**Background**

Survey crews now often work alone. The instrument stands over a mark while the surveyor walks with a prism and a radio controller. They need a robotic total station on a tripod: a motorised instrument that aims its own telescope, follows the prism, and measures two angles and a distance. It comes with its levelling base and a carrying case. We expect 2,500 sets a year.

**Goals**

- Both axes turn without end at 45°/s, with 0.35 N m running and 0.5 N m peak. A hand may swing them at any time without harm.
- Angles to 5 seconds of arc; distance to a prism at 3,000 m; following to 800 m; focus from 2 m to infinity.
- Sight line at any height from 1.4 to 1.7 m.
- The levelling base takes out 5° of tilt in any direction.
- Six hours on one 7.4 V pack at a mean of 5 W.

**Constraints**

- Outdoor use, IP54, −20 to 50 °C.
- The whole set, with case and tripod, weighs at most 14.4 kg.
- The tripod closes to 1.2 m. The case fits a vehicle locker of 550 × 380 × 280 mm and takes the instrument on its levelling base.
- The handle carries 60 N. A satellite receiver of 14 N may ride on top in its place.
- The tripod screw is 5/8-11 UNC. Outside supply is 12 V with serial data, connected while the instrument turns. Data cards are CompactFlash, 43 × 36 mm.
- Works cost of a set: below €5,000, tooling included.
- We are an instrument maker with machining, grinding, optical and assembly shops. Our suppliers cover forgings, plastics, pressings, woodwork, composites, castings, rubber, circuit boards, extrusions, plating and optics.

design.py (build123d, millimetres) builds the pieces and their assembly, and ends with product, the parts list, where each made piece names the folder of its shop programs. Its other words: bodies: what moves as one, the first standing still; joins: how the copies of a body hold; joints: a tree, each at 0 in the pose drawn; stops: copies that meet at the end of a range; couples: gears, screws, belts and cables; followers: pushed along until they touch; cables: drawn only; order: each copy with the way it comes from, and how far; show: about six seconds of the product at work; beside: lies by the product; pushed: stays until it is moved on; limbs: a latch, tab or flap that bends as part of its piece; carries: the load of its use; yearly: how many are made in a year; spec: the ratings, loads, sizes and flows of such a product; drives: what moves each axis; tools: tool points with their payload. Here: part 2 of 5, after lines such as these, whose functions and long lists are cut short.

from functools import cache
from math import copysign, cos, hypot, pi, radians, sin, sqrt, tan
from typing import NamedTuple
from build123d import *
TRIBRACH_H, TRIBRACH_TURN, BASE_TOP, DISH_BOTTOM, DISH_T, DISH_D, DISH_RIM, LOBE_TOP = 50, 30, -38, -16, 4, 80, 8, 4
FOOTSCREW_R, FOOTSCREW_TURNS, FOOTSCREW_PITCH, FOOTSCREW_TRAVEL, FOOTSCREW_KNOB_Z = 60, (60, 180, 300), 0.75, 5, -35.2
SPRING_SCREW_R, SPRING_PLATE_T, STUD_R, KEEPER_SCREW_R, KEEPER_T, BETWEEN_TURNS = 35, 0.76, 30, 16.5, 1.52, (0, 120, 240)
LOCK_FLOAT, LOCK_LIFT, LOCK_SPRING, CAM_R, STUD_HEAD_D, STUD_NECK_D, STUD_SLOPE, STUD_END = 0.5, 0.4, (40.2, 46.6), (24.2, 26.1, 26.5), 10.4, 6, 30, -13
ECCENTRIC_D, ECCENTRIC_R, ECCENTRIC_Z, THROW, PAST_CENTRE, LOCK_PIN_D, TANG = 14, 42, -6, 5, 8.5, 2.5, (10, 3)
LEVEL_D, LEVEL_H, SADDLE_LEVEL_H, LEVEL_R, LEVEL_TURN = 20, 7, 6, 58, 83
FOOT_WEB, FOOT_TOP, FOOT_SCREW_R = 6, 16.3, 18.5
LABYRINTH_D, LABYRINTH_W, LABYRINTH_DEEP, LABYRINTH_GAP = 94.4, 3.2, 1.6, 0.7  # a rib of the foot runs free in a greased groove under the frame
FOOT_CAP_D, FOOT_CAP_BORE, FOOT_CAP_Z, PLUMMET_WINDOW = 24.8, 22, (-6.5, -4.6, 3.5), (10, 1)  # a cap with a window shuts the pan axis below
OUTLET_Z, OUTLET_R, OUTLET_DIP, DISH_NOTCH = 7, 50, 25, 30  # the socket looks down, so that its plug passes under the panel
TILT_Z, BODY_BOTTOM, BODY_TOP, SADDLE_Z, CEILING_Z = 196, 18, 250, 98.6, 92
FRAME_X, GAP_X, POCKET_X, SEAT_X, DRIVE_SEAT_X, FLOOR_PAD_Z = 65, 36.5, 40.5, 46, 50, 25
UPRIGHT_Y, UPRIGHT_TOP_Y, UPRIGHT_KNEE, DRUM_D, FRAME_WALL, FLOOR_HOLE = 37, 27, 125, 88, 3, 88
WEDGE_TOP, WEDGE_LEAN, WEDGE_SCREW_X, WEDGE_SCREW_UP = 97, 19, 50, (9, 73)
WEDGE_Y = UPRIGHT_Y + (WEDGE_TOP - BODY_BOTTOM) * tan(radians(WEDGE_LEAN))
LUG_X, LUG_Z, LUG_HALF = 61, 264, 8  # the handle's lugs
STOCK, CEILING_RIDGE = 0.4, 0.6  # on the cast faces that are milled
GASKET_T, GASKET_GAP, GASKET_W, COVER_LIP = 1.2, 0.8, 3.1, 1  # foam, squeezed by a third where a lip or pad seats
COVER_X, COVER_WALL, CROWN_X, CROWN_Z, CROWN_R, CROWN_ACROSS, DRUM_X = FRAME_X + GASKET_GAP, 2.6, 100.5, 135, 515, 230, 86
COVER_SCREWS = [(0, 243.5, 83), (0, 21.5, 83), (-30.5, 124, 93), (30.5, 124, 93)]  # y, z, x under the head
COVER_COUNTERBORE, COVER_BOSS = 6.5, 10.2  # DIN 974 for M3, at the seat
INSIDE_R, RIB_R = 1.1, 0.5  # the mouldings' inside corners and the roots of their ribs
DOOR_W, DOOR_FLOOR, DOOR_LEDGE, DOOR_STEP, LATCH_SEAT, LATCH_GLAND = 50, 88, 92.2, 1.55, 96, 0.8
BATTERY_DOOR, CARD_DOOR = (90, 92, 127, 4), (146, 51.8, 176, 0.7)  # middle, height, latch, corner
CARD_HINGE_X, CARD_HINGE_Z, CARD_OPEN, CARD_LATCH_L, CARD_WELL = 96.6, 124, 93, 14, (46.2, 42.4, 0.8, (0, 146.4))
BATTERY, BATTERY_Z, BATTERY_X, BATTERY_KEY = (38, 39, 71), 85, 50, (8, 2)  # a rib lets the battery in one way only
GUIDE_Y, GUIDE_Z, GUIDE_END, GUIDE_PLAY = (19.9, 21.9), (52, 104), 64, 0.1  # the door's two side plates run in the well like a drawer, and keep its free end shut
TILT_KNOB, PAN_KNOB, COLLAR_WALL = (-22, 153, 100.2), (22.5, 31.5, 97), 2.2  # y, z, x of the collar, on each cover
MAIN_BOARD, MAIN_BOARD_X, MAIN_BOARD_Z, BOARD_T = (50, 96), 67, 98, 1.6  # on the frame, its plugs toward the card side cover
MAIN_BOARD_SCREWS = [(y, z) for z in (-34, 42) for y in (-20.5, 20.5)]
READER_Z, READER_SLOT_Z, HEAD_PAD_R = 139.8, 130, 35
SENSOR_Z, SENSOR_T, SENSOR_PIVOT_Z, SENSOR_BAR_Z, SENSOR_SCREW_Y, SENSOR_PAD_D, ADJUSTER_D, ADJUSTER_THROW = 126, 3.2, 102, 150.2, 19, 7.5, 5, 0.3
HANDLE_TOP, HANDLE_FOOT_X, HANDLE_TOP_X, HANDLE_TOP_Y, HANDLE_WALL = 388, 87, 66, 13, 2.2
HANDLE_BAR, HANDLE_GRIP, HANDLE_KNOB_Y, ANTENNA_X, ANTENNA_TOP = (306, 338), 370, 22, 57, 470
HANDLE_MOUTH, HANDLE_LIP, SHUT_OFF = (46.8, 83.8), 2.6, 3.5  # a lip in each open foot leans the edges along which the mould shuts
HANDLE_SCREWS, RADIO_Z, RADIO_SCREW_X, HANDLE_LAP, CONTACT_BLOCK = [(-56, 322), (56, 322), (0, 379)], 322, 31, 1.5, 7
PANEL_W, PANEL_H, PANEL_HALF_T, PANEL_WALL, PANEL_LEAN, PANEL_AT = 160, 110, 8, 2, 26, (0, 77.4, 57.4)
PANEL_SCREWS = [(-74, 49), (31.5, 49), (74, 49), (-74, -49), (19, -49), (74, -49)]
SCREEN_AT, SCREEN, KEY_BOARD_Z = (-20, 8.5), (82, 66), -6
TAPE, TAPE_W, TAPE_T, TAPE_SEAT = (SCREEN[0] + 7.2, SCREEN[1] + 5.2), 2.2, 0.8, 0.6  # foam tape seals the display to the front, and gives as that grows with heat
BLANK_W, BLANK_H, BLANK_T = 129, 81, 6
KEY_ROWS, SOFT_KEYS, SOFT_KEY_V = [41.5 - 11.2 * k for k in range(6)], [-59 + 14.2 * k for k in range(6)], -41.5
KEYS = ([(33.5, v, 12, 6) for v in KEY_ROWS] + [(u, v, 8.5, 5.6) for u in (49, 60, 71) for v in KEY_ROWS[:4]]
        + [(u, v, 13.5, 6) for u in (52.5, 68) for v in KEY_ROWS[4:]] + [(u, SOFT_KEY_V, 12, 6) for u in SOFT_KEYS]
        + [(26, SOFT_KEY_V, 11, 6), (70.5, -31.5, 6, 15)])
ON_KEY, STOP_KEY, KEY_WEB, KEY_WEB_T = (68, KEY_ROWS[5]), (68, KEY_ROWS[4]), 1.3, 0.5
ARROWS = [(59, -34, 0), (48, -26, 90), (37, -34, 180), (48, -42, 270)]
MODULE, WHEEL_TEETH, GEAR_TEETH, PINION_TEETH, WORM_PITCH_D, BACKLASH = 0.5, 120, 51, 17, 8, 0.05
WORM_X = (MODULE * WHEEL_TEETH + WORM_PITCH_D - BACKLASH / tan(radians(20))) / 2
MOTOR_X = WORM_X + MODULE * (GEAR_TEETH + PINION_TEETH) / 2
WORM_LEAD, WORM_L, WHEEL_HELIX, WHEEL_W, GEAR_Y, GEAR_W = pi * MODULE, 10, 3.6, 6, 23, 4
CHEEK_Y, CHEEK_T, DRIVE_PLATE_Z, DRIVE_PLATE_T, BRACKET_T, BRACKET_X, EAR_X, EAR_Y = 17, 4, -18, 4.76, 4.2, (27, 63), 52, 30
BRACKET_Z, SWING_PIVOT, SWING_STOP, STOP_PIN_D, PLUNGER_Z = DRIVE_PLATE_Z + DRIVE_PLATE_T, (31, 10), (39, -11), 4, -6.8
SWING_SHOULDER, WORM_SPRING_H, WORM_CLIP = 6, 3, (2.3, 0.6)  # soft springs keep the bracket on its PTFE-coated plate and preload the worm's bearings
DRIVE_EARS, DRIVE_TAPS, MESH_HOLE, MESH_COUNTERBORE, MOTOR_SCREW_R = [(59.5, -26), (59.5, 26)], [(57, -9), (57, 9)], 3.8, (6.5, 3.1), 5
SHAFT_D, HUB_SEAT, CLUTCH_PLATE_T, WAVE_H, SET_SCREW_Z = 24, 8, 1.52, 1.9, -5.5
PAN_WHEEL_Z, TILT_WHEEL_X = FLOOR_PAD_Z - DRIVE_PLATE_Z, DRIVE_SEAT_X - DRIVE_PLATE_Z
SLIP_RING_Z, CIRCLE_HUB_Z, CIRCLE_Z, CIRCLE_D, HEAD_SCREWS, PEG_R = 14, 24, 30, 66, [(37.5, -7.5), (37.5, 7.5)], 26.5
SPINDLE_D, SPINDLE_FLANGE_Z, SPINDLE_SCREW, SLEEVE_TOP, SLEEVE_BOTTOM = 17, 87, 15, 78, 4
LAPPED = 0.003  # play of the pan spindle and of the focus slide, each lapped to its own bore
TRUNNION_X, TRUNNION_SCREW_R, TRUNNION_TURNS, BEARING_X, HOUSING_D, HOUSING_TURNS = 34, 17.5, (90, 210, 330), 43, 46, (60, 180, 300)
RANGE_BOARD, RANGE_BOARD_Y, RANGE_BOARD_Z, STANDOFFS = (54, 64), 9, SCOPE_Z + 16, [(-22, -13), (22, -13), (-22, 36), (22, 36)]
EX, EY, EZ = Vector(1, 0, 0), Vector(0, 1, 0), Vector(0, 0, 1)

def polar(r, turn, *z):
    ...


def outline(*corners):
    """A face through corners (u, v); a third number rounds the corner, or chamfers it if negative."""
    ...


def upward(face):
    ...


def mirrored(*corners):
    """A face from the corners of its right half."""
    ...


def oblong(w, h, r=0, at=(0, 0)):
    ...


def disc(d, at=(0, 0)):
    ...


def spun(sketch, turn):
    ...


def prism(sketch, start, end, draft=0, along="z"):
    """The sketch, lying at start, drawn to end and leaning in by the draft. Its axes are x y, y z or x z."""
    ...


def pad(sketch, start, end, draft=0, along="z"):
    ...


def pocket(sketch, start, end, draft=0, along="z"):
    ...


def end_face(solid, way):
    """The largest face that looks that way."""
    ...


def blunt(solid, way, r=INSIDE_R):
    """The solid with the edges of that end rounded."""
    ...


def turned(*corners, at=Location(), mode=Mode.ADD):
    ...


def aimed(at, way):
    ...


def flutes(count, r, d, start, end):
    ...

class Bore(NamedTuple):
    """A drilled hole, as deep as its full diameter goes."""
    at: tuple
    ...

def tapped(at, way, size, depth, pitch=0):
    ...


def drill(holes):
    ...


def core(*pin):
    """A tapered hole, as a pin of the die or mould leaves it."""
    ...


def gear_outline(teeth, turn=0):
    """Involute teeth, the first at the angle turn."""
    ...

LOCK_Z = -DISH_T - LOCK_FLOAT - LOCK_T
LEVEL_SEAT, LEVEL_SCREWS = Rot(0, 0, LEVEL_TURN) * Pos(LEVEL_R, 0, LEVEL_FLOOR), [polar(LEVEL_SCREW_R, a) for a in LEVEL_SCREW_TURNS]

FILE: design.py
def make_lock_keeper():
    with BuildPart() as keeper:
        pad(disc(47), 0, KEEPER_T)
        pocket(disc(26), 0, KEEPER_T)
        for a in BETWEEN_TURNS:
            pocket(disc(3.4, polar(KEEPER_SCREW_R, a)), 0, KEEPER_T)
    return keeper.part


def make_lock_knob():
    with BuildPart() as knob:
        pad(oblong(22.6, 7.6, 3.5), 0, 10.5, 2)
        fillet(knob.edges().group_by(Axis.Z)[-1], 1.2)
        pocket(oblong(TANG[0] + 0.25, TANG[1] + 0.25), 0, 8, 0.52)
        for x in (-8.1, 8.1):
            pocket(oblong(2.8, 3.4, 1.2, (x, 0)), 0, 8, 2)
    return knob.part


# Pan axis

OUTLET_WAY = EX.rotate(Axis.Y, OUTLET_DIP)
FOOT_HOLES = ([tapped(polar(STUD_R, a, 0), EZ, 6, 13.5) for a in FOOTSCREW_TURNS] + [Bore((OUTLET_R, 0, OUTLET_Z), -OUTLET_WAY, 9, 19, ream=True)]
              + [Bore(polar(FOOT_SCREW_R, a, 0), EZ, 4.5, FOOT_WEB + 1, sink=9.2) for a in BETWEEN_TURNS])
OUTLET_CORE = prism(oblong(6, 3.4, 1.6, (0, OUTLET_Z + 2)), OUTLET_R + 3, OUTLET_R - 9.5, 1.2, "x")  # within the socket's hole


def foot_casting():
    trough, crest, rib = BODY_BOTTOM - LABYRINTH_GAP, BODY_BOTTOM + LABYRINTH_DEEP - LABYRINTH_GAP, LABYRINTH_W / 2
    with BuildPart() as foot:
        turned((23.2, 0), (DISH_D - 0.8, 0, 1), (DISH_D - 0.1, 12.5), (95.8, 12.5, 1.5), (LABYRINTH_D + rib, FOOT_TOP), (LABYRINTH_D + rib - 0.2, crest),
               (LABYRINTH_D - rib, crest), (LABYRINTH_D - rib - 0.2, trough), (FLOOR_HOLE - 1.2, trough), (FLOOR_HOLE - 1.5, 20.5),
               (81, 20.5), (80.6, 17), (73.4, 17, 1.5), (72, 4.5, 2), (49, 4.5), (48.4, FOOT_WEB + STOCK), (22.6, FOOT_WEB + STOCK))
        pad(oblong(OUTLET_R + 3 - 37.5, 14.5, 1.5, ((OUTLET_R + 3 + 37.5) / 2, 0)), FOOT_TOP, 0.8, 1.5)
        pad(oblong(5.4, 11, 1, (39.3, 0)), 16, 20.5, 3)
        add(aimed((OUTLET_R, 0, OUTLET_Z), OUTLET_WAY) * prism(disc(24), 0, 12), mode=Mode.SUBTRACT)
        add(OUTLET_CORE, mode=Mode.SUBTRACT)
        for a in FOOTSCREW_TURNS:
            pad(spun(outline((STUD_R - 5.2, -6, 5), (37.8, -6), (37.8, 6), (STUD_R - 5.2, 6, 5)), a), 4, 11, 3)
            core(polar(STUD_R, a, 11), -EZ, 4.7, 11, 2.5)
    return foot.part


def make_foot():
    with BuildPart() as foot:
        add(foot_casting())
        pocket(disc(49), FOOT_WEB, FOOT_WEB + 1)
        pocket(disc(SHAFT_D), 0, FOOT_WEB)
        drill(FOOT_HOLES)
    return foot.part


def make_foot_cap():
    (bottom, floor, top), (window_d, window_t) = FOOT_CAP_Z, PLUMMET_WINDOW
    with BuildPart() as cap:
        turned((window_d - 2, bottom), (FOOT_CAP_D, bottom, -0.5), (FOOT_CAP_D, 0), (SHAFT_D - 0.04, 0), (SHAFT_D - 0.04, top, -0.3), (FOOT_CAP_BORE, top), (FOOT_CAP_BORE, floor),
               (window_d + 0.06, floor), (window_d + 0.06, floor - window_t), (window_d - 2, floor - window_t))
    return cap.part


CAM_BEARS_D = 7.68  # where the shut cam's edge lies on the cone
STUD_CONE = [(d, LOCK_Z + (CAM_BEARS_D - d) / 2 * tan(radians(STUD_SLOPE))) for d in (STUD_HEAD_D, STUD_NECK_D)]
STUD_HOLES = [Bore((STUD_HEAD_D / 2, 0, STUD_END + 3), -EX, 2, 12)]


def make_stud():
    with BuildPart() as stud:
        turned((0, STUD_END), (STUD_HEAD_D, STUD_END, -1.5), *STUD_CONE, (STUD_NECK_D, -DISH_T + 0.5), (11, -DISH_T + 0.5), (11, 0), (4.6, 0), (4.6, 2), (6, 2), (6, 10, -0.7), (0, 10))
        drill(STUD_HOLES)
    return stud.part


SLEEVE_HOLES = [tapped(polar(FOOT_SCREW_R, a, FOOT_WEB), EZ, 4, 6.5) for a in BETWEEN_TURNS]
SLEEVE_SHOULDER, WIRE_WAY = PAN_WHEEL_Z - HUB_SEAT, (8, 1.3, 22, 75)  # width, depth, from, to: the slip ring's flat tail, 7 x 0.3, slides down it behind the hubs


def make_pan_sleeve():
    with BuildPart() as sleeve:
        turned((SPINDLE_D, SLEEVE_BOTTOM, -0.4), (SHAFT_D - 0.02, SLEEVE_BOTTOM, -0.4), (SHAFT_D - 0.02, FOOT_WEB), (46, FOOT_WEB, -0.4), (46, 11, -0.4), (27, 11),
               (27, SLEEVE_SHOULDER), (SHAFT_D - 0.02, SLEEVE_SHOULDER), (SHAFT_D - 0.02, SLEEVE_TOP, -0.3), (SPINDLE_D, SLEEVE_TOP, -0.3))
        w, deep, low, high = WIRE_WAY
        pocket(oblong(w, high - low, w / 2, (0, (low + high) / 2)), SHAFT_D / 2 - deep, 15, along="y")
        drill(SLEEVE_HOLES)
    return sleeve.part


SPINDLE_SCREWS = [(x, y) for x in (-SPINDLE_SCREW, SPINDLE_SCREW) for y in (-SPINDLE_SCREW, SPINDLE_SCREW)]
SPIGOT_TOP, PLUMMET_D, PLUMMET_TOP, LEAD_SLOT_W, LEAD_SLOT_Z = CEILING_Z + 2, 9, 20, 5.56, SPINDLE_FLANGE_Z + 1.2  # the slot passes the plummet's plug
SPINDLE_HOLES = ([tapped((*at, CEILING_Z), -EZ, 4, 6.5) for at in SPINDLE_SCREWS] + [Bore((0, -PEG_R, CEILING_Z), -EZ, 2.98, 6, ream=True)]
                 + [tapped((*at, SPIGOT_TOP), -EZ, 2, 4.5) for at in LEVEL_SCREWS] + [Bore((0, LEVEL_D / 2 + 3, LEAD_SLOT_Z + 2.3), -EY, 4.4, LEVEL_D / 2)])
JOURNAL_D, JOURNALS = SPINDLE_D - LAPPED, [(SLEEVE_BOTTOM - 0.25, 22), (60, SPINDLE_FLANGE_Z)]


def make_pan_spindle():
    (low, low_end), (high, flange) = JOURNALS
    with BuildPart() as spindle:
        turned((PLUMMET_D, -4), (14, -4, -0.7), (14, low - 1.6), (12.6, low - 1.6), (12.6, low), (JOURNAL_D, low, -0.4), (JOURNAL_D, low_end), (16, low_end), (16, high), (JOURNAL_D, high),
               (JOURNAL_D, flange), (60, flange, -0.4), (60, CEILING_Z, -0.4), (LEVEL_D - 0.02, CEILING_Z), (LEVEL_D - 0.02, SPIGOT_TOP, -0.3), (PLUMMET_D, SPIGOT_TOP))
        pocket(oblong(LEAD_SLOT_W, 30, LEAD_SLOT_W / 2, (0, LEVEL_D / 2 + 15.2)), LEAD_SLOT_Z, CEILING_Z)
        drill(SPINDLE_HOLES)
    return spindle.part


def spanner_holes(r, top, d=2):
    return [Bore((x, 0, top), -EZ, d, 2.5) for x in (-r, r)]


SPINDLE_NUT_D, SPINDLE_NUT_HOLES = FOOT_CAP_BORE - 1, spanner_holes(8.75, 7, 1.5)


def make_spindle_nut():
    with BuildPart() as nut:
        turned((14, 0), (SPINDLE_NUT_D, 0, -0.3), (SPINDLE_NUT_D, 7, -0.3), (14, 7))
        drill(SPINDLE_NUT_HOLES)
    return nut.part


# Clutch, worm drive and circle, the same on both axes

CLUTCH_HUB_HOLES = [tapped((21, 0, SET_SCREW_Z), -EX, 3, 10)]
CLUTCH_NUT_Z, CLUTCH_NUT_HOLES = WHEEL_W / 2 + CLUTCH_PLATE_T + WAVE_H, [tapped((0, 21, 2.5), -EY, 2.5, 7)] + spanner_holes(18, 5)


def make_clutch_hub():
    with BuildPart() as hub:
        turned((SHAFT_D, -HUB_SEAT, -0.4), (42, -HUB_SEAT, -0.3), (42, -WHEEL_W / 2), (29.96, -WHEEL_W / 2), (29.96, 4.6), (28.6, 4.6), (28.6, 6.2), (29.96, 6.2), (29.96, 12, -0.7), (SHAFT_D, 12, -0.4))
        drill(CLUTCH_HUB_HOLES)
    return hub.part


def wheel_blank():
    tip = MODULE * (WHEEL_TEETH + 2)
    with BuildPart() as blank:
        turned((30, -WHEEL_W / 2, -0.3), (tip, -WHEEL_W / 2), (tip, WHEEL_W / 2), (30, WHEEL_W / 2, -0.3))
    return blank.part


def make_worm_wheel():
    twist = WHEEL_W / 2 * tan(radians(WHEEL_HELIX)) / (MODULE * WHEEL_TEETH / 2) * 180 / pi
    with BuildPart() as wheel:
        add(Solid.make_loft([Pos(0, 0, side * WHEEL_W / 2) * gear_outline(WHEEL_TEETH, side * twist) for side in (-1, 1)], ruled=True))
        turned((0, -4), (32.6, -4), (30, -2.7), (30, 2.7), (32.6, 4), (0, 4), mode=Mode.SUBTRACT)
    return wheel.part


def washer(bore, outside, thick):
    with BuildPart() as ring:
        pad(disc(outside), 0, thick)
        pocket(disc(bore), 0, thick)
    return ring.part


def make_clutch_plate():
    return washer(30.3, 42, CLUTCH_PLATE_T)


def make_clutch_nut():
    with BuildPart() as nut:
        turned((29.96, 0), (42, 0, -0.3), (42, 5, -0.3), (29.96, 5))
        drill(CLUTCH_NUT_HOLES)
    return nut.part


WORM_BEARING_Y, WORM_TIP_D, WORM_ROOT_D = CHEEK_Y + 1, WORM_PITCH_D + 2 * MODULE, WORM_PITCH_D - 2.5 * MODULE
WORM_GROOVE_TIP = WORM_LEAD / 2 - 2.5 * MODULE * tan(radians(20))


WORM_SPRING_Y = WORM_BEARING_Y + 4.3
WORM_CLIP_Y, WORM_END_Y, WORM_JOURNAL_D, WORM_SLIP_D = WORM_SPRING_Y + WORM_SPRING_H, WORM_BEARING_Y + 10, 3, 2.99  # the sprung bearing slides on its journal


def worm_blank(stock=0):
    y, half, (floor, clip_t), fast, slip = WORM_BEARING_Y, WORM_L / 2, WORM_CLIP, WORM_JOURNAL_D + stock, WORM_SLIP_D + stock
    outer, inner = -WORM_CLIP_Y - clip_t, -WORM_CLIP_Y + 0.05
    with BuildPart() as worm:
        turned((0, -WORM_END_Y), (slip, -WORM_END_Y, -0.3), (slip, outer), (floor, outer), (floor, inner), (slip, inner), (slip, -y + 0.3), (5, -y + 0.3), (5, -half), (WORM_TIP_D, -half),
               (WORM_TIP_D, half), (5, half), (5, y), (fast, y), (fast, GEAR_Y + GEAR_W, -0.3), (0, GEAR_Y + GEAR_W))
    return worm.part


def make_worm():
    root, over = WORM_ROOT_D / 2, WORM_TIP_D / 2 + 0.1
    flank = WORM_GROOVE_TIP / 2 + (over - root) * tan(radians(20))
    section = Plane.XZ.location * outline((-root, -WORM_GROOVE_TIP / 2), (-over, -flank), (-over, flank), (-root, WORM_GROOVE_TIP / 2))
    groove = Solid.sweep(section, Wire([Edge.make_helix(WORM_LEAD, WORM_LEAD, root).rotate(Axis.Z, 180)]), is_frenet=True)
    with BuildPart() as worm:
        add(worm_blank())
        for k in range(-4, 4):
            add(Pos(0, 0, k * WORM_LEAD) * groove, mode=Mode.SUBTRACT, clean=False)
    return worm.part


def spur_blank():
    with BuildPart() as blank:
        turned((2.98, -0.7), (5, -0.7), (5, 0), (MODULE * (GEAR_TEETH + 2), 0), (MODULE * (GEAR_TEETH + 2), GEAR_W), (2.98, GEAR_W))
    return blank.part


def make_spur_gear():
    with BuildPart() as gear:
        pad(upward(Face(gear_outline(GEAR_TEETH))), 0, GEAR_W)
        pad(disc(5), -0.7, 0)
        pocket(disc(2.98), -1, GEAR_W)
    return gear.part


PINION_HUB_D, PINION_L, MOTOR_FLAT = 7, 8, 1.2
PINION_HOLES = [tapped((PINION_HUB_D / 2, 0, (GEAR_W + PINION_L) / 2), -EX, 2, 2.9)]


def pinion_blank():
    tip = MODULE * (PINION_TEETH + 2)
    with BuildPart() as blank:
        turned((3, 0), (tip, 0), (tip, GEAR_W), (PINION_HUB_D, GEAR_W), (PINION_HUB_D, PINION_L, -0.3), (3, PINION_L))
    return blank.part


def make_pinion():
    with BuildPart() as pinion:
        pad(upward(Face(gear_outline(PINION_TEETH))), 0, GEAR_W)
        turned((0, GEAR_W), (PINION_HUB_D, GEAR_W), (PINION_HUB_D, PINION_L, -0.3), (0, PINION_L))
        pocket(disc(3), 0, PINION_L)
        drill(PINION_HOLES)
    return pinion.part


def bracket_section():
    floor, outer = BRACKET_Z + BRACKET_T, CHEEK_Y + CHEEK_T
    half = [(outer, BRACKET_Z), (outer, 11.5), (CHEEK_Y, 11.5), (CHEEK_Y, floor)]
    return half + [(-y, z) for y, z in reversed(half)]


BRACKET_FACE = CHEEK_Y + CHEEK_T
BRACKET_HOLES = ([Bore((WORM_X, BRACKET_FACE, 0), -EY, 9.99, 2 * BRACKET_FACE + 1, ream=True), Bore((MOTOR_X, BRACKET_FACE, 0), -EY, 6, CHEEK_T + 1, ream=True),
                  Bore((MOTOR_X, -BRACKET_FACE, 0), EY, 17.5, CHEEK_T + 1)]
                 + [Bore((MOTOR_X, BRACKET_FACE, z), -EY, 1.8, CHEEK_T + 1) for z in (-MOTOR_SCREW_R, MOTOR_SCREW_R)]
                 + [Bore((*SWING_PIVOT, BRACKET_Z), EZ, 4, BRACKET_T + 1, ream=True), Bore((*SWING_STOP, BRACKET_Z), EZ, STOP_PIN_D + 0.8, BRACKET_T + 0.3),
                    tapped((SWING_STOP[0], -BRACKET_FACE, PLUNGER_Z), EY, 4, CHEEK_T + 1.5)])
DRIVE_PLATE_HOLES = ([tapped((*at, 0), EZ, 3, DRIVE_PLATE_T + 1.5) for at in (*DRIVE_TAPS, SWING_PIVOT)]
                     + [Bore((*SWING_STOP, 0), EZ, STOP_PIN_D - 0.02, DRIVE_PLATE_T + 1, ream=True)])


def make_drive_bracket():
    with BuildPart() as bracket:
        pad(outline(*bracket_section()), *BRACKET_X, along="x")
        drill(BRACKET_HOLES)
    return bracket.part


def drive_plate_blank():
    front, back = BRACKET_X
    half = [(back + 0.5, EAR_Y, 2), (EAR_X, EAR_Y, 2), (EAR_X, BRACKET_FACE, 1), (front, BRACKET_FACE, 1)]
    with BuildPart() as plate:
        pad(outline(*half, *[(x, -y, r) for x, y, r in reversed(half)]), 0, DRIVE_PLATE_T)
        for at in DRIVE_EARS:
            pocket(disc(MESH_HOLE, at), 0, DRIVE_PLATE_T)
    return plate.part


def make_drive_plate():
    with BuildPart() as plate:
        add(drive_plate_blank())
        drill(DRIVE_PLATE_HOLES)
    return plate.part


def make_circle_hub():
    """It is bonded to its shaft, so that nothing presses on the sleeve's lapped bore."""
    with BuildPart() as hub:
        turned((SHAFT_D, CIRCLE_HUB_Z, -0.4), (40, CIRCLE_HUB_Z, -0.3), (40, CIRCLE_Z), (30, CIRCLE_Z), (30, CIRCLE_HUB_Z + 13, -0.5), (SHAFT_D, CIRCLE_HUB_Z + 13, -0.4))
    return hub.part


# Tilt axis: z is the distance from the middle

TRUNNION_STEP = SEAT_X + SLIP_RING_Z
TRUNNION_HOLES = [Bore(polar(TRUNNION_SCREW_R, a, TRUNNION_X), EZ, 3.4, 4) for a in TRUNNION_TURNS]
LOOM_SLOT_W, LOOM_SLOT_Z = 3.4, TRUNNION_STEP - 5.5  # open at its end, so that the slip ring goes on with its lead and plug in the bore
HOUSING_HOLES = [Bore(polar(PEG_R, a, SEAT_X), EZ, 3.4, 4) for a in HOUSING_TURNS] + [Bore((0, PEG_R, SEAT_X), EZ, 2.98, 4, ream=True)]


def make_trunnion():
    with BuildPart() as trunnion:
        turned((15, TRUNNION_X - 4, -0.5), (19.98, TRUNNION_X - 4, -0.5), (19.98, TRUNNION_X), (44, TRUNNION_X, -0.3), (44, TRUNNION_X + 3, -0.3), (28, TRUNNION_X + 3), (28, BEARING_X),
               (25.01, BEARING_X), (25.01, TRUNNION_STEP), (SHAFT_D - 0.02, TRUNNION_STEP), (SHAFT_D - 0.02, TRUNNION_STEP + 23, -0.5), (15, TRUNNION_STEP + 23, -0.5))
        pocket(oblong(LOOM_SLOT_W, 40, LOOM_SLOT_W / 2, (0, LOOM_SLOT_Z + 20)), -13, -7, along="y")
        drill(TRUNNION_HOLES)
    return trunnion.part


def make_bearing_housing():
    lip = BEARING_X + 7 + WAVE_H
    with BuildPart() as housing:
        turned((37, SEAT_X - 5, -0.5), (HOUSING_D - 0.02, SEAT_X - 5, -0.5), (HOUSING_D - 0.02, SEAT_X), (60, SEAT_X, -0.3), (60, SEAT_X + 3, -0.3), (43, SEAT_X + 3),
               (43, lip + 2, -0.5), (30, lip + 2), (30, lip), (37, lip))
        drill(HOUSING_HOLES)
    return housing.part


def make_bearing_spacer():
    return washer(31, 36.7, WAVE_H)


# Alidade

def upright(inset=0):
    """An upright seen from the side, without its drum."""
    y, top_y, low, high = UPRIGHT_Y - inset, UPRIGHT_TOP_Y - inset, BODY_BOTTOM + inset, BODY_TOP - inset
    edges = [Edge.make_line((-y, low), (y, low)), Edge.make_line((-top_y, high), (top_y, high))]
    for side in (-1, 1):
        edges += [Edge.make_line((side * y, low), (side * y, UPRIGHT_KNEE)), Edge.make_tangent_arc((side * y, UPRIGHT_KNEE), (0, 1), (side * top_y, high))]
    return upward(Face(Wire(edges)))


def on_wedge(side, x, up):
    return Vector(x, side * (WEDGE_Y - up * sin(radians(WEDGE_LEAN))), BODY_BOTTOM + up * cos(radians(WEDGE_LEAN)))


def leaning(side, lean):
    return Vector(0, side * cos(radians(lean)), sin(radians(lean)))


PANEL = Plane(origin=PANEL_AT, x_dir=-EX, z_dir=leaning(1, PANEL_LEAN))
BLANK = Plane(origin=on_wedge(-1, 0, sum(WEDGE_SCREW_UP) / 2), x_dir=EX, z_dir=leaning(-1, WEDGE_LEAN))
WEDGE_SCREWS = [(x, up) for x in (-WEDGE_SCREW_X, WEDGE_SCREW_X) for up in WEDGE_SCREW_UP]
TILT_HEAD_PADS = [(y, TILT_Z + side * r) for r, y in HEAD_SCREWS for side in (-1, 1)]
SENSOR_PADS, ADJUSTER_AT = [(-SENSOR_SCREW_Y, SENSOR_BAR_Z), (SENSOR_SCREW_Y, SENSOR_BAR_Z), (0, SENSOR_PIVOT_Z)], (0, SENSOR_BAR_Z)
DRIVE_PADS = [(y, TILT_Z - x) for x, y in DRIVE_EARS]
BOARD_SEATS = [(y, MAIN_BOARD_Z + z) for y, z in MAIN_BOARD_SCREWS]
HANDLE_WIRE, FLOOR_PIN = (-52, 12), ((0, 0, BODY_BOTTOM), EZ, FLOOR_HOLE + 0.6, 9, 2)
HOUSING_PINS = {side: ((side * (SEAT_X + STOCK), 0, TILT_Z), EX * -side, HOUSING_D - 0.5, 11, 1.2) for side in (-1, 1)}
FRAME_HOLES = (
    [tapped((side * FRAME_X, y, z), EX * -side, 3, 9) for side in (-1, 1) for y, z, _ in COVER_SCREWS]
    + [tapped((side * SEAT_X, polar(PEG_R, a)[1], TILT_Z - side * polar(PEG_R, a)[0]), EX * -side, 3, 6) for side in (-1, 1) for a in HOUSING_TURNS]
    + [tapped((-SEAT_X, *at), EX, 2.5, 6) for at in TILT_HEAD_PADS] + [tapped((DRIVE_SEAT_X, *at), -EX, 3, 7) for at in DRIVE_PADS]
    + [tapped((-SEAT_X, *at), EX, 3, 6) for at in SENSOR_PADS] + [Bore((-SEAT_X, *ADJUSTER_AT), EX, 3, 6, ream=True)]
    + [tapped((side * x, y, CEILING_Z), EZ, 2.5, 6) for side in (-1, 1) for x, y in HEAD_SCREWS]
    + [Bore((*at, SADDLE_Z - 0.3), -EZ, 4.5, 7, sink=9.2) for at in SPINDLE_SCREWS] + [Bore((0, 0, SADDLE_Z), -EZ, LEVEL_D, 8, ream=True)]
    + [Bore((-x, y, BODY_BOTTOM), EZ, MESH_HOLE, 8) for x, y in DRIVE_TAPS] + [Bore((*HANDLE_WIRE, BODY_TOP), -EZ, 6.1, 5)]
    + [tapped(tuple(on_wedge(side, *at)), -leaning(side, lean), 3, 9) for side, lean in ((1, PANEL_LEAN), (-1, WEDGE_LEAN)) for at in WEDGE_SCREWS]
    + [tapped((-MAIN_BOARD_X, *at), EX, 2.5, 8) for at in BOARD_SEATS] + [tapped((x, LUG_HALF, LUG_Z), -EY, 4, 2 * LUG_HALF + 2) for x in (-LUG_X, LUG_X)])


def frame_room(side, inset=0):
    """The room in one upright and in half of the tunnel under the saddle."""
    mouth, floor = side * FRAME_X, side * POCKET_X
    with BuildPart() as room:
        pad(upright(FRAME_WALL + inset), mouth, floor, 2, "x")
        pad(disc(DRUM_D - 2 * FRAME_WALL - 2 * inset, (0, TILT_Z)), mouth, floor + side * FRAME_WALL, 2, "x")
        low, high = BODY_BOTTOM + FRAME_WALL + 0.86, CEILING_Z + 2.5
        pad(oblong(2 * (UPRIGHT_Y - FRAME_WALL - 0.86), high - low, 0, (0, (low + high) / 2)), floor, 0, 1.2, "x")
    return room.part


def frame_bosses(side):
    root = side * (POCKET_X - 1)
    pad(disc(62, (0, TILT_Z)), root, side * (SEAT_X + STOCK), 3, "x")
    pad(oblong(8.5, 9.5, 3.5, (0, COVER_SCREWS[0][1] + 1)), root, side * FRAME_X, 2, "x")
    for y, z, _ in COVER_SCREWS[2:]:
        pad(oblong(10, 8.5, 3.5, (y * 1.04, z)), root, side * FRAME_X, 2, "x")
    pad(oblong(28, 6.5, 0, (0, FLOOR_PAD_Z - 2.4)), side * 40, side * FRAME_X, 1.2, "x")
    if side > 0:
        for y, z in DRIVE_PADS:
            pad(oblong(13, 8, 3.5, (y * 1.1, z)), root, DRIVE_SEAT_X + STOCK, 3, "x")
    else:
        for z in (TILT_Z - HEAD_PAD_R, TILT_Z + HEAD_PAD_R):
            pad(oblong(23, 12.5, 3, (0, z)), root, -SEAT_X - STOCK, 3, "x")
        for at in SENSOR_PADS:
            pad(disc(SENSOR_PAD_D, at), root, -SEAT_X - STOCK, 3, "x")
        pad(oblong(SENSOR_PAD_D, 14, SENSOR_PAD_D / 2 - 0.1, (0, SENSOR_BAR_Z + 3.25)), root, -SEAT_X - STOCK, 3, "x")
        for at in BOARD_SEATS[2:]:
            pad(disc(7, at), root, -MAIN_BOARD_X, 1.2, "x")


def wedge_core(side, end):
    low, high = BODY_BOTTOM + 3.4, CEILING_Z + 1.5
    return prism(oblong(2 * (FRAME_X - 2.8), high - low, 2, (0, (low + high) / 2)), side * (WEDGE_Y + 1), side * end, 1.8, "y")


EAR_ROOT = -60


def ear_plan(side):
    """One of the two ears that carry the main board's lower end."""
    y, z = BOARD_SEATS[1]
    return outline((side * (y - 3.6), z - 3.6, 3), (side * 35.6, z - 4.4), (side * 35.6, z + 4.4), (side * (y - 3.6), z + 3.6, 3))


def board_ear(side):
    with BuildPart() as ear:
        pad(ear_plan(side), EAR_ROOT, -MAIN_BOARD_X, 2, "x")
        pocket(oblong(20, 20, 0, (side * 40, BOARD_SEATS[0][1])), -FRAME_X, -MAIN_BOARD_X, along="x")
        add(wedge_core(side, 10), mode=Mode.SUBTRACT)
    return ear.part


def wedge_room(side):
    """The cavity behind the panel or the blank cover."""
    with BuildPart() as room:
        add(wedge_core(side, 30))
        for x, up in WEDGE_SCREWS:
            z = on_wedge(side, x, up).Z + (3 if up > 40 else -4.5)
            pocket(oblong(7.4, 19, 3.5, (x, z)), side * 29, side * (WEDGE_Y + 2), 1.2, "y")
    return room.part

@cache
def frame_casting():
    with BuildPart() as frame:
        pad(upright(), -FRAME_X, FRAME_X, along="x")
        pad(mirrored((WEDGE_Y, BODY_BOTTOM), (UPRIGHT_Y, WEDGE_TOP)), -FRAME_X, FRAME_X, along="x")
        for side in (-1, 1):
            pocket(mirrored((GAP_X + 0.8, SADDLE_Z - 0.8, 5), (GAP_X + 0.8, BODY_TOP + 9)), side * 46, 0, 1, "y")  # draft in the fork
        for side in (-1, 1):
            turned((0, 38.5), (50, 38.5), (DRUM_D, 40, 3), (DRUM_D, FRAME_X), (0, FRAME_X), at=Pos(0, 0, TILT_Z) * Rot(0, side * 90, 0))
            add(frame_room(side), mode=Mode.SUBTRACT)
            add(wedge_room(side), mode=Mode.SUBTRACT)
        for side in (-1, 1):
            frame_bosses(side)
            add(board_ear(side))
            core(*HOUSING_PINS[side])
            pad(oblong(7.6, 2 * LUG_HALF, 1.5, (side * LUG_X, 0)), BODY_TOP, LUG_Z + 6, 1.5)
        with BuildPart():
            pad(mirrored((0, -25.6), (18, -25), (POCKET_X, -11.5), (POCKET_X, 11.5), (18, 25), (0, 25.6)), CEILING_Z + 3, CEILING_Z - 2)
            pocket(mirrored((0, CEILING_Z - STOCK - CEILING_RIDGE), (POCKET_X + 1, CEILING_Z - STOCK), (POCKET_X + 1, CEILING_Z - 3)), -30, 30, along="y")
        core(*FLOOR_PIN)
    return frame.part


def make_alidade_frame():
    with BuildPart() as frame:
        add(frame_casting())
        pocket(disc(HOUSING_D, (0, TILT_Z)), -SEAT_X - 1, SEAT_X + 1, along="x")
        for side in (-1, 1):
            pocket(disc(64, (0, TILT_Z)), side * SEAT_X, side * (SEAT_X + 1), along="x")
        for z in (TILT_Z - HEAD_PAD_R, TILT_Z + HEAD_PAD_R):
            pocket(oblong(24, 13, 3, (0, z)), -SEAT_X, -SEAT_X - 1, along="x")
        for at in SENSOR_PADS:
            pocket(disc(SENSOR_PAD_D + 0.5, at), -SEAT_X, -SEAT_X - 1, along="x")
        pocket(oblong(SENSOR_PAD_D + 0.5, 14, 1, (0, SENSOR_BAR_Z + 3)), -SEAT_X, -SEAT_X - 1, along="x")
        for at in DRIVE_PADS:
            pocket(disc(14.3, at), DRIVE_SEAT_X, DRIVE_SEAT_X + 1, along="x")
        pocket(oblong(2 * POCKET_X + 1, 54), CEILING_Z, CEILING_Z - 2)
        pocket(oblong(30, 2, 0, (0, FLOOR_PAD_Z + 1)), -40, -FRAME_X, along="x")
        add(ring(LABYRINTH_D - LABYRINTH_W, LABYRINTH_D + LABYRINTH_W, BODY_BOTTOM, BODY_BOTTOM + LABYRINTH_DEEP), mode=Mode.SUBTRACT)
        for x, y in DRIVE_TAPS:
            pocket(disc(MESH_COUNTERBORE[0], (-x, y)), BODY_BOTTOM, BODY_BOTTOM + MESH_COUNTERBORE[1])
        drill(FRAME_HOLES)
    return frame.part


@cache
def crown(inset):
    """All that lies under the side covers' curved face."""
    top, half = CROWN_X - inset, 50
    edge = top - CROWN_ACROSS + inset + sqrt((CROWN_ACROSS - inset) ** 2 - half ** 2)
    profile = Wire([Edge.make_three_point_arc((edge, -half, CROWN_Z), (top, 0, CROWN_Z), (edge, half, CROWN_Z)),
                    *Wire.make_polygon([(edge, half, CROWN_Z), (40, half, CROWN_Z), (40, -half, CROWN_Z), (edge, -half, CROWN_Z)], close=False).edges()])
    axis = Axis((CROWN_X - CROWN_R, 0, CROWN_Z), EY)
    return Solid.make_loft([profile.rotate(axis, a) for a in (-16, -8, 0, 8, 16)])


def cover_body(inset, knob):
    y, z, collar = knob
    with BuildPart() as body:
        pad(upright(inset), COVER_X, CROWN_X + 3, 1.5, "x")
        add(crown(inset), mode=Mode.INTERSECT)
        flanks = [e for e in body.faces().sort_by(Axis.X)[-1].edges() if abs(e.center().Y) > 15]
        ends = [e for e in body.edges() if e.center().X > COVER_X + 1 and not BODY_BOTTOM + 5 < e.center().Z < BODY_TOP - 5]
        fillet(flanks + ends if inset else flanks, 3.6 - inset)
        turned((0, COVER_X), (DRUM_D - 2 * inset, COVER_X), (DRUM_D - 1.2 - 2 * inset, DRUM_X - inset, 3.6 - inset), (0, DRUM_X - inset), at=Pos(0, 0, TILT_Z) * Rot(0, 90, 0))
        if not inset:
            shield = mirrored((46, 10), (46, 112), (38, 112), (31, 62, 120), (0, 14, 14))
            add(prism(shield, 80, CROWN_X + 3, along="x") - crown(0.9), mode=Mode.SUBTRACT)
        pad(disc(23.6 - 1.8 * inset, (y, z)), 80, collar - inset * COLLAR_WALL / COVER_WALL, 1.5, "x")
    return body.part


def door_plan(door, grow=0):
    return oblong(DOOR_W + 2 * grow, door[1] + 2 * grow, door[3] + grow, (0, door[0]))


def card_well(grow=0):
    w, h, r, at = CARD_WELL
    return oblong(w + 2 * grow, h + 2 * grow, r + grow, at)


def cover_plan(inset=0):
    return (upright(inset) + disc(DRUM_D - 2 * inset, (0, TILT_Z))).face()


def door_recess(door, floor):
    recess = prism(door_plan(door, 0.2), CROWN_X + 1, floor, 1, "x")
    return blunt(recess, -EX) if door[3] > INSIDE_R else recess


def side_cover(door, floor, knob, inner_features, outer_features):
    with BuildPart() as room:
        add(cover_body(COVER_WALL, knob))
        pocket(door_plan(door, 2.3), CROWN_X + 1, floor - 2.2, 1.5, "x")
        fillet([e for e in room.edges(Select.NEW) if e.bounding_box().min.X > floor], INSIDE_R)
        for y, z, _ in COVER_SCREWS:
            out = Vector(y, 0 if y else z - CROWN_Z).normalized() * 3
            pocket(oblong(COVER_BOSS + 2 * abs(out.X), COVER_BOSS + 2 * abs(out.Y), COVER_BOSS / 2 - 0.2, (y + out.X, z + out.Y)), CROWN_X + 1, COVER_X, 1.8, "x")
    with BuildPart() as cover:
        pad(cover_plan(), FRAME_X, COVER_X, along="x")
        pocket(cover_plan(COVER_LIP), FRAME_X, COVER_X, along="x")
        add(cover_body(0, knob))
        add(room.part, mode=Mode.SUBTRACT)
        inner_features()
        add(door_recess(door, floor), mode=Mode.SUBTRACT)
        pocket(disc(7.2, knob[:2]), knob[2] - 3, knob[2] + 1, along="x")
        for y, z, seat in COVER_SCREWS:
            out = Vector(y, 0 if y else min(z - CROWN_Z, 0))
            out = out.normalized() * 5 if out.length else out
            mouth = COVER_COUNTERBORE + 2 * (CROWN_X + 1 - seat) * tan(radians(1))
            pocket(oblong(mouth + 2 * abs(out.X), mouth + 2 * abs(out.Y), mouth / 2, (y + out.X, z + out.Y)), CROWN_X + 1, seat, 1, "x")
            core((COVER_X, y, z), EX, 3.9, seat - COVER_X, 0.6)
        outer_features()
    return cover.part


CONTACT_Z, BATTERY_WALL, DOOR_SILL = BATTERY_Z + 26, 2.2, BATTERY_DOOR[0] - BATTERY_DOOR[1] / 2


def door_guide(side, grow=0):
    return oblong(GUIDE_Y[1] - GUIDE_Y[0] + 2 * grow, GUIDE_Z[1] - GUIDE_Z[0] + 2 * grow, 0, (side * sum(GUIDE_Y) / 2, sum(GUIDE_Z) / 2))


def make_battery_cover():
    w, h = BATTERY[1] + 1.6, BATTERY[2] + 1.6

    def well():
        add(blunt(prism(oblong(w + 4.2, h + 4.2, 4, (0, BATTERY_Z)), DOOR_FLOOR - 1, BATTERY_X - BATTERY_WALL, 0.8, "x"), -EX, INSIDE_R + 2))
        for side in (-1, 1):
            pad(door_guide(side, 2.1), DOOR_FLOOR - 1, GUIDE_END - 3, 0.6, "x")
        ledge = min(faces().filter_by(Plane.YZ), key=lambda face: abs(face.center().X - DOOR_FLOOR + BATTERY_WALL))
        fillet(ledge.inner_wires()[0].edges(), INSIDE_R)

    def openings():
        for end in (DOOR_LEDGE, DOOR_FLOOR - 2.8):
            pad(disc(10, (0, BATTERY_DOOR[2])), DOOR_FLOOR - 1, end, 1, "x")
        pocket(disc(5, (0, BATTERY_DOOR[2])), DOOR_LEDGE, DOOR_FLOOR - 1, along="x")
        add(blunt(prism(oblong(w, h, 2, (0, BATTERY_Z)), DOOR_FLOOR, BATTERY_X, 0.8, "x"), -EX), mode=Mode.SUBTRACT)
        for side in (-1, 1):
            pocket(door_guide(side, GUIDE_PLAY), DOOR_FLOOR, GUIDE_END - 1, 0.6, "x")
            pocket(door_guide(side, GUIDE_PLAY).translate((-side * 1.2, 0)), DOOR_FLOOR, GUIDE_END - 1, 0.6, "x")
        pad(oblong(BATTERY_KEY[1], 5, 0, (BATTERY_KEY[0], BATTERY_Z - h / 2 + 0.9)), BATTERY_X, DOOR_FLOOR - 6, 0.6, "x")
        pocket(oblong(20, 8, 1, (0, CONTACT_Z)), BATTERY_X, BATTERY_X - 3, along="x")
        pocket(oblong(8, 4, 1, (0, DOOR_SILL + 1.3)), CROWN_X + 1, DOOR_FLOOR + 3, 1, "x")  # lets rain out, and clears the door's gate

    return side_cover(BATTERY_DOOR, DOOR_FLOOR, TILT_KNOB, well, openings)


CARD_COVER_HOLES = [Bore((CARD_HINGE_X, side * 27.4, CARD_HINGE_Z), EY * -side, 2.1, 3) for side in (-1, 1)]
CARD_DOOR_HOLES = [tapped((CARD_HINGE_X, side * (DOOR_W / 2 - 0.25), CARD_HINGE_Z), EY * -side, 2, 6.5) for side in (-1, 1)]
DOOR_RIM = DOOR_LEDGE + GASKET_GAP


def card_cover_moulding():
    latch = (0, CARD_DOOR[2])

    def bosses():
        pad(card_well(2.1), DOOR_LEDGE - 1, DOOR_FLOOR - 2.2, 1, "x")
        add(prism(disc(CARD_LATCH_L + 5.4, latch), CROWN_X, LATCH_SEAT - 2.2, 1, "x") & crown(1.7))
        pad(disc(9, latch), LATCH_SEAT - 1, LATCH_SEAT - 7.6, 1, "x")

    def openings():
        pocket(card_well(), DOOR_LEDGE, DOOR_FLOOR, 1, "x")
        pocket(disc(CARD_LATCH_L + 1, latch), CROWN_X + 1, LATCH_SEAT, 1, "x")
        pocket(disc(5, latch), LATCH_SEAT, LATCH_SEAT - 5.8, along="x")
        pocket(oblong(20, 4, 1, (0, READER_SLOT_Z)), DOOR_FLOOR, DOOR_FLOOR - 3, along="x")

    return side_cover(CARD_DOOR, DOOR_LEDGE, PAN_KNOB, bosses, openings)


def make_card_cover():
    with BuildPart() as cover:
        add(card_cover_moulding())
        drill(CARD_COVER_HOLES)
    return cover.part


def make_cover_gasket():
    with BuildPart() as gasket:
        pad(cover_plan(COVER_LIP + 0.1), 0, GASKET_T)
        with BuildPart(mode=Mode.SUBTRACT):
            pad(cover_plan(COVER_LIP + 0.1 + GASKET_W), 0, GASKET_T)
            for y, z, _ in COVER_SCREWS:
                out = Vector(y, 0 if y else z - CROWN_Z).normalized() * 3
                pocket(oblong(10 + 2 * abs(out.X), 10 + 2 * abs(out.Y), 5, (y + out.X, z + out.Y)), 0, GASKET_T)
        for y, z, _ in COVER_SCREWS:
            pocket(disc(3.4, (y, z)), 0, GASKET_T)
        pocket(oblong(3.4, 6, 0, (0, COVER_SCREWS[1][1] - 3)), 0, GASKET_T)
    return gasket.part


def frame_gasket(w, h, r, wide=GASKET_W, thick=GASKET_T):
    with BuildPart() as gasket:
        pad(oblong(w, h, r), 0, thick)
        pocket(oblong(w - 2 * wide, h - 2 * wide, max(r - wide, 0.5)), 0, thick)
    return gasket.part


def make_card_door_gasket():
    return frame_gasket(CARD_WELL[0] + 3.6, CARD_WELL[1] + 3.6, 2.4, 1.8)


def make_wedge_gasket():
    return frame_gasket(BLANK_W - 1, BLANK_H, 3)


def make_battery_door():
    latch, seat = (0, BATTERY_DOOR[2]), LATCH_SEAT
    with BuildPart() as room:
        pad(oblong(DOOR_W - 6, BATTERY_DOOR[1] - 6, 2, (0, BATTERY_DOOR[0])), DOOR_FLOOR, CROWN_X, 1, "x")
        add(crown(2), mode=Mode.INTERSECT)
        pocket(oblong(15, 22, 7, (0, latch[1] + 3.5)), CROWN_X, seat - 2, 1, "x")
        pocket(disc(10.2, latch), seat, DOOR_LEDGE, 1, "x")
        for side in (-1, 1):
            pocket(door_guide(side, 0.3), CROWN_X, DOOR_FLOOR, 0.6, "x")
        fillet(end_face(room.part, EX).edges(), INSIDE_R)
        for y in (-10, 10):  # ribs that keep the battery on its contacts
            pocket(oblong(1.6, 56, 0, (y, BATTERY_Z)), CROWN_X, DOOR_FLOOR, 0.8, "x")
        fillet([e for root in end_face(room.part, EX).inner_wires() for e in root.edges()], RIB_R)
    with BuildPart() as door:
        pad(door_plan(BATTERY_DOOR, -0.25), DOOR_FLOOR + 3, CROWN_X + 1, 0.6, "x")
        pad(door_plan(BATTERY_DOOR, -DOOR_STEP), DOOR_FLOOR, DOOR_FLOOR + 3, along="x")
        add(crown(0), mode=Mode.INTERSECT)
        add(room.part, mode=Mode.SUBTRACT)
        for side in (-1, 1):
            pad(door_guide(side), DOOR_FLOOR, GUIDE_END, 0.6, "x")
        pocket(disc(10.8, latch), CROWN_X + 1, seat, 1, "x")
        pocket(disc(6.5, latch), seat, seat - LATCH_GLAND, along="x")
        pocket(disc(7.4, latch), DOOR_LEDGE, DOOR_LEDGE + 1, along="x")
        pocket(disc(4.4, latch), seat, DOOR_LEDGE, along="x")
    return door.part


def card_door_moulding():
    latch, knuckle = CARD_DOOR[2], CARD_HINGE_X - DOOR_RIM
    with BuildPart() as room:
        pad(oblong(45.6, 40, 0.8, (0, 146.6)), DOOR_RIM, CROWN_X, 0.6, "x")
        add(crown(2), mode=Mode.INTERSECT)
        for y in (-12, 12):  # ribs that carry the card's socket
            pocket(oblong(3, 22, 1, (y, READER_Z)), CROWN_X, CARD_HINGE_X, 1, "x")
    with BuildPart() as door:
        for end in (CROWN_X + 1, DOOR_RIM):
            pad(door_plan(CARD_DOOR, -0.25), CARD_HINGE_X, end, 0.6, "x")
        add(crown(0), mode=Mode.INTERSECT)
        with BuildPart(mode=Mode.SUBTRACT):
            pad(oblong(12, 8, 0, (CARD_HINGE_X, CARD_HINGE_Z - 4)), -DOOR_W, DOOR_W, along="y")
            pocket(disc(2 * knuckle, (CARD_HINGE_X, CARD_HINGE_Z)), -DOOR_W, DOOR_W, along="y")
        add(room.part, mode=Mode.SUBTRACT)
        pocket(disc(CARD_LATCH_L + 1, (0, latch)), CROWN_X + 1, LATCH_SEAT, 1, "x")
    return door.part


def make_card_door():
    with BuildPart() as door:
        add(card_door_moulding())
        drill(CARD_DOOR_HOLES)
    return door.part


DRIVE_KNOB_D = 31


def make_drive_knob():
    with BuildPart() as knob:
        turned((0, 14.6), (DRIVE_KNOB_D - 0.8, 14.6, 2), (DRIVE_KNOB_D, 0), (26.2, 0), (25.6, 12.4, INSIDE_R), (10.2, 12.4, INSIDE_R), (9.8, 5.6), (0, 5.6))
        flutes(36, 15.9, 2.1, 14.6, 0)
        with BuildPart(mode=Mode.SUBTRACT):
            pad(disc(5.94), 5.6, 12.4)
            pocket(oblong(8, 3, 0, (0, 3)), 5.6, 12.4)
    return knob.part


def make_blank_cover():
    screws = [(x, up - sum(WEDGE_SCREW_UP) / 2) for x, up in WEDGE_SCREWS]
    with BuildPart() as room:
        pad(oblong(BLANK_W - 4, BLANK_H - 4, 1), GASKET_GAP, BLANK_T - 2, 3)
        for x, y in screws:
            pocket(oblong(10, 18, 4.9, (x, y * 1.125)), BLANK_T - 2, 0, 3)
    with BuildPart() as cover:
        pad(oblong(BLANK_W, BLANK_H, 3), GASKET_GAP, BLANK_T, 3)
        fillet(cover.edges().group_by(Axis.Z)[-1], 1.5)
        add(room.part, mode=Mode.SUBTRACT)
        for at in screws:
            pad(disc(7.2, at), GASKET_GAP, 0, 3)
            core((*at, BLANK_T), -EZ, 6.4, BLANK_T - 2.6, 2)
            pocket(disc(3.4, at), 0, 3)
    return cover.part


# Panel

def key_shapes(grow=0):
    keys = [oblong(w + 2 * grow, h + 2 * grow, min(w, h) / 2 + grow, (u, v)) for u, v, w, h in KEYS]
    return keys + [Pos(u, v) * outline(*[polar(6.4 + 2 * grow, turn + a, 1.4 + grow) for a in (0, 120, 240)]) for u, v, turn in ARROWS]


KEY_PLACES = [key[:2] for key in KEYS + ARROWS]
PANEL_SEAT = -2.6


def make_panel_front():
    with BuildPart() as room:
        pad(oblong(PANEL_W - 2 * PANEL_WALL, PANEL_H - 2 * PANEL_WALL, 2), -PANEL_HALF_T, -PANEL_WALL, 2)
        for u, v in PANEL_SCREWS:
            pocket(oblong(8 + 4 * (abs(u) > 70), 12, 3.8, (u + 2 * (u > 70) - 2 * (u < -70), v * 1.055)), -PANEL_WALL, KEY_BOARD_Z, 2)
        fillet(end_face(room.part, EZ).edges(), INSIDE_R)
    with BuildPart() as front:
        pad(oblong(PANEL_W, PANEL_H, 4), -PANEL_HALF_T, 0, 2)
        fillet(front.edges().group_by(Axis.Z)[-1], 1.2)
        add(room.part, mode=Mode.SUBTRACT)
        pocket(oblong(SCREEN[0] + 2, SCREEN[1] + 2, 3, SCREEN_AT), 0, -PANEL_WALL, 25)
        pocket(oblong(TAPE[0] + 0.4, TAPE[1] + 0.4, 3.2, SCREEN_AT), -PANEL_WALL, TAPE_SEAT - PANEL_WALL, 2)
        add([prism(key, 0, -PANEL_WALL) for key in key_shapes(0.25)], mode=Mode.SUBTRACT)
        for u in SOFT_KEYS:  # ribs that lead from the soft keys to the screen
            pad(oblong(1.2, 9, 0.6, (u, SOFT_KEY_V + 10)), 0, 0.4, 10)
        for at in PANEL_SCREWS:
            core((*at, 0), -EZ, 5.1, -PANEL_SEAT, 2)
            pocket(disc(2.9, at), PANEL_SEAT, KEY_BOARD_Z)
    return front.part


def make_display_tape():
    return frame_gasket(*TAPE, 3, TAPE_W, TAPE_T)


def mat_body(inset, start, end):
    left, right, top, bottom, block, row = -68 + inset, 77.5 - inset, 47.5 - inset, -49.5 + inset, 25.2 + inset, -35 - inset
    with BuildPart() as body:
        pad(outline((left, bottom, 2), (right, bottom, 2), (right, top, 2), (block, top, 2), (block, row, 2), (left, row, 2)), start, end, 1)
        for u, v in PANEL_SCREWS:
            pocket(oblong(8.3 + 4 * (abs(u) > 70) + 2 * inset, 12.3 + 2 * inset, 4 + inset, (u + 2 * (u > 70) - 2 * (u < -70), v * 1.055)), end, start, 1)
    return body.part


def make_key_mat():
    """Each key hangs in a thin web, clear of its switch, and closes it with about 3 N. A bead round the mat is squeezed against the front."""
    top, high = -PANEL_WALL - 0.2, 6 + 2 * KEY_WEB
    web, (cross_u, cross_v) = top - KEY_WEB_T, (ARROWS[1][0], ARROWS[0][1])
    rooms = [oblong(50.4, high, 2, (51.4, v)) for v in KEY_ROWS] + [oblong(99.2, high, 2, (-16.7, SOFT_KEY_V)), oblong(high, 17.6, 2, KEYS[-1][:2]),
                                                                   oblong(40, 12, 2, (cross_u + 2.7, cross_v)), oblong(12, 28.4, 2, (cross_u, cross_v))]
    with BuildPart() as hollow:
        add([prism(room, KEY_BOARD_Z, web, 1) for room in rooms])
        add(mat_body(0.8, KEY_BOARD_Z, web), mode=Mode.INTERSECT)
        pocket(disc(6, (cross_u, cross_v)), web, KEY_BOARD_Z, 2)
    with BuildPart() as mat:
        add(mat_body(0, KEY_BOARD_Z, top))
        add(mat_body(0.1, top, -PANEL_WALL + 0.5) - mat_body(0.7, top - 0.2, 0))
        add(hollow.part, mode=Mode.SUBTRACT)
        add([prism(key, top, 1.2, 2) for key in key_shapes()])
        add([prism(disc(2.6, at), web, KEY_BOARD_Z + 2.2, 5) for at in KEY_PLACES])
    return mat.part


def bare_board(w, h, holes, hole_d):
    with BuildPart() as board:
        pad(oblong(w, h, 2), 0, BOARD_T)
        for at in holes:
            pocket(disc(hole_d, at), 0, BOARD_T)
    return board.part


KEY_BOARD, RIBBON_SLOT, KEY_PLUGS = (PANEL_W - 5, PANEL_H - 5), (14, 3.6, 1, (-20, 24)), {"display": (-20, 14), "main board": (20, 20)}  # the slot passes the display's JST SH plug


def make_key_board():
    with BuildPart() as board:
        add(bare_board(*KEY_BOARD, PANEL_SCREWS, 2.7))
        pocket(oblong(*RIBBON_SLOT), 0, BOARD_T)
    return board.part


def make_main_board():
    return bare_board(*MAIN_BOARD, MAIN_BOARD_SCREWS, 2.7)


RANGE_BOARD_SCREWS = [(x, y - RANGE_BOARD_Y) for x, y in STANDOFFS]


def make_range_board():
    return bare_board(*RANGE_BOARD, RANGE_BOARD_SCREWS, 3.2)


PANEL_MOUNTS = [PANEL.to_local_coords(on_wedge(1, *at)) for at in WEDGE_SCREWS]
PANEL_SEAM = -PANEL_HALF_T - GASKET_GAP
PANEL_MOUNT_T, BOARD_POSTS = 3.6, [(41, 14), (66, 2), (41, -22), (66, -22), (-52, -35), (-16, -35), (8, -35), (55, 36)]


def make_panel_gasket():
    return frame_gasket(PANEL_W, PANEL_H, 4, 3)


def wedge_behind(lift):
    """All that lies behind the wedge's face, lifted, as the panel sees it."""
    low, high = (PANEL.to_local_coords(on_wedge(1, 0, up)) + EZ * lift / cos(radians(PANEL_LEAN - WEDGE_LEAN)) for up in (-40, 120))
    return prism(outline((low.Y, low.Z), (high.Y, high.Z), (high.Y, -60), (low.Y, -60)), -90, 90, along="x")


@cache
def panel_back_body(inset):
    with BuildPart() as body:
        pad(oblong(128 - 2 * inset, 81.5 - 2 * inset, 4 - inset, (0, 11.5)), -PANEL_HALF_T - 3, -40, 1.5)
        add(wedge_behind(GASKET_GAP + inset), mode=Mode.SUBTRACT)
        pad(oblong(PANEL_W - 2 * inset, PANEL_H - 2 * inset, 4 - inset), PANEL_SEAM, -2 * PANEL_HALF_T + inset, 2)
        neck_end, floor = body.faces().filter_by(lambda face: face.normal_at().Z < -0.9).sort_by(Axis.Z)
        fillet(neck_end.edges() + floor.outer_wire().edges() if inset else floor.inner_wires()[0].edges(), INSIDE_R)
    return body.part


def make_panel_back():
    board_back, floor = KEY_BOARD_Z - BOARD_T, -2 * PANEL_HALF_T + PANEL_WALL
    with BuildPart() as back:
        add(panel_back_body(0))
        add(panel_back_body(PANEL_WALL), mode=Mode.SUBTRACT)
        pocket(oblong(70, 30, 5, (0, 14)), -15, -40)
        for u, v in PANEL_SCREWS:
            add(prism(oblong(7.4 + 3 * (abs(u) > 70), 9, 3, (u + 1.5 * (u > 70) - 1.5 * (u < -70), v * 1.02)), -22, PANEL_SEAM, 0.8) & panel_back_body(1))
            pad(disc(6.2, (u, v)), PANEL_SEAM, board_back, 3)
            pocket(disc(3.5, (u, v)), board_back, floor)
        for at in BOARD_POSTS:
            add(prism(disc(3.2, at), -30, PANEL_SEAM, 1) & panel_back_body(1))
            fillet(back.edges(Select.NEW), RIB_R)
            pad(disc(2.4, at), PANEL_SEAM, board_back)
        for p in PANEL_MOUNTS:
            pad(disc(7.4, (p.X, p.Y)), p.Z + 1.8, p.Z + PANEL_MOUNT_T, 2)
            add(prism(disc(7.4, (p.X, p.Y)), p.Z + 1.8, p.Z - 1, 2) - wedge_behind(0))
            pocket(disc(3.4, (p.X, p.Y)), p.Z - 2, p.Z + PANEL_MOUNT_T)
    return back.part


# Radio handle: two shells that part at y = 0

@cache
def handle_body(inset):
    low, top = BODY_TOP - 8, HANDLE_TOP - inset
    plan = mirrored((46 + inset, low), (HANDLE_FOOT_X + 1.8 - inset, low), (77.5 - inset, 292, 250), (HANDLE_TOP_X - inset, top, 6 - inset))
    arch = mirrored((44.5 + inset, low - 9), (46 + inset, 278, 60), (51 + inset, HANDLE_BAR[0] + inset, 6 + inset))
    grip = oblong(99 + 2 * inset, HANDLE_GRIP - HANDLE_BAR[1] + 2 * inset, 6 + inset, (0, (HANDLE_GRIP + HANDLE_BAR[1]) / 2))
    face = Wire([Edge.make_three_point_arc((UPRIGHT_TOP_Y + 0.8 - inset, low - 2), (18.5 - inset, HANDLE_BAR[0]), (HANDLE_TOP_Y - inset, HANDLE_TOP + 4)),
                 *Wire.make_polygon([(HANDLE_TOP_Y - inset, HANDLE_TOP + 4), (-1, HANDLE_TOP + 4), (-1, low - 2), (UPRIGHT_TOP_Y + 0.8 - inset, low - 2)], close=False).edges()])
    with BuildPart() as body:
        pad(plan, 0, 30, 1.5, "y")
        pocket(arch, 30, 0, 1.5, "y")
        pocket(grip, 30, 0, 1.5, "y")
        add(prism(upward(Face(face)), -100, 100, along="x"), mode=Mode.INTERSECT)
        front = max(body.faces().filter_by(GeomType.CYLINDER), key=lambda f: f.area)
        fillet([e for e in front.edges() if e.bounding_box().max.Z > BODY_TOP], 3.2 - inset)
    return body.part


def handle_seam(inset, start, end):
    """The outline at the seam, drawn straight from start to end."""
    seam = min(handle_body(inset).faces().filter_by(Plane.XZ), key=lambda face: face.center().Y)
    return Pos(0, start, 0) * Solid.extrude(seam, EY * (end - start))


def handle_rebate():
    return handle_seam(HANDLE_WALL / 2 - 0.05, 0, HANDLE_LAP + 0.1)


def handle_mouths():
    """The openings of both feet, between their lips."""
    (inner, outer), lean = HANDLE_MOUTH, 30 * tan(radians(SHUT_OFF))
    return [prism(outline((s * inner, 0), (s * outer, 0), (s * (outer - lean), 30), (s * (inner + lean), 30)), BODY_TOP - 20, BODY_TOP + 3) for s in (-1, 1)]
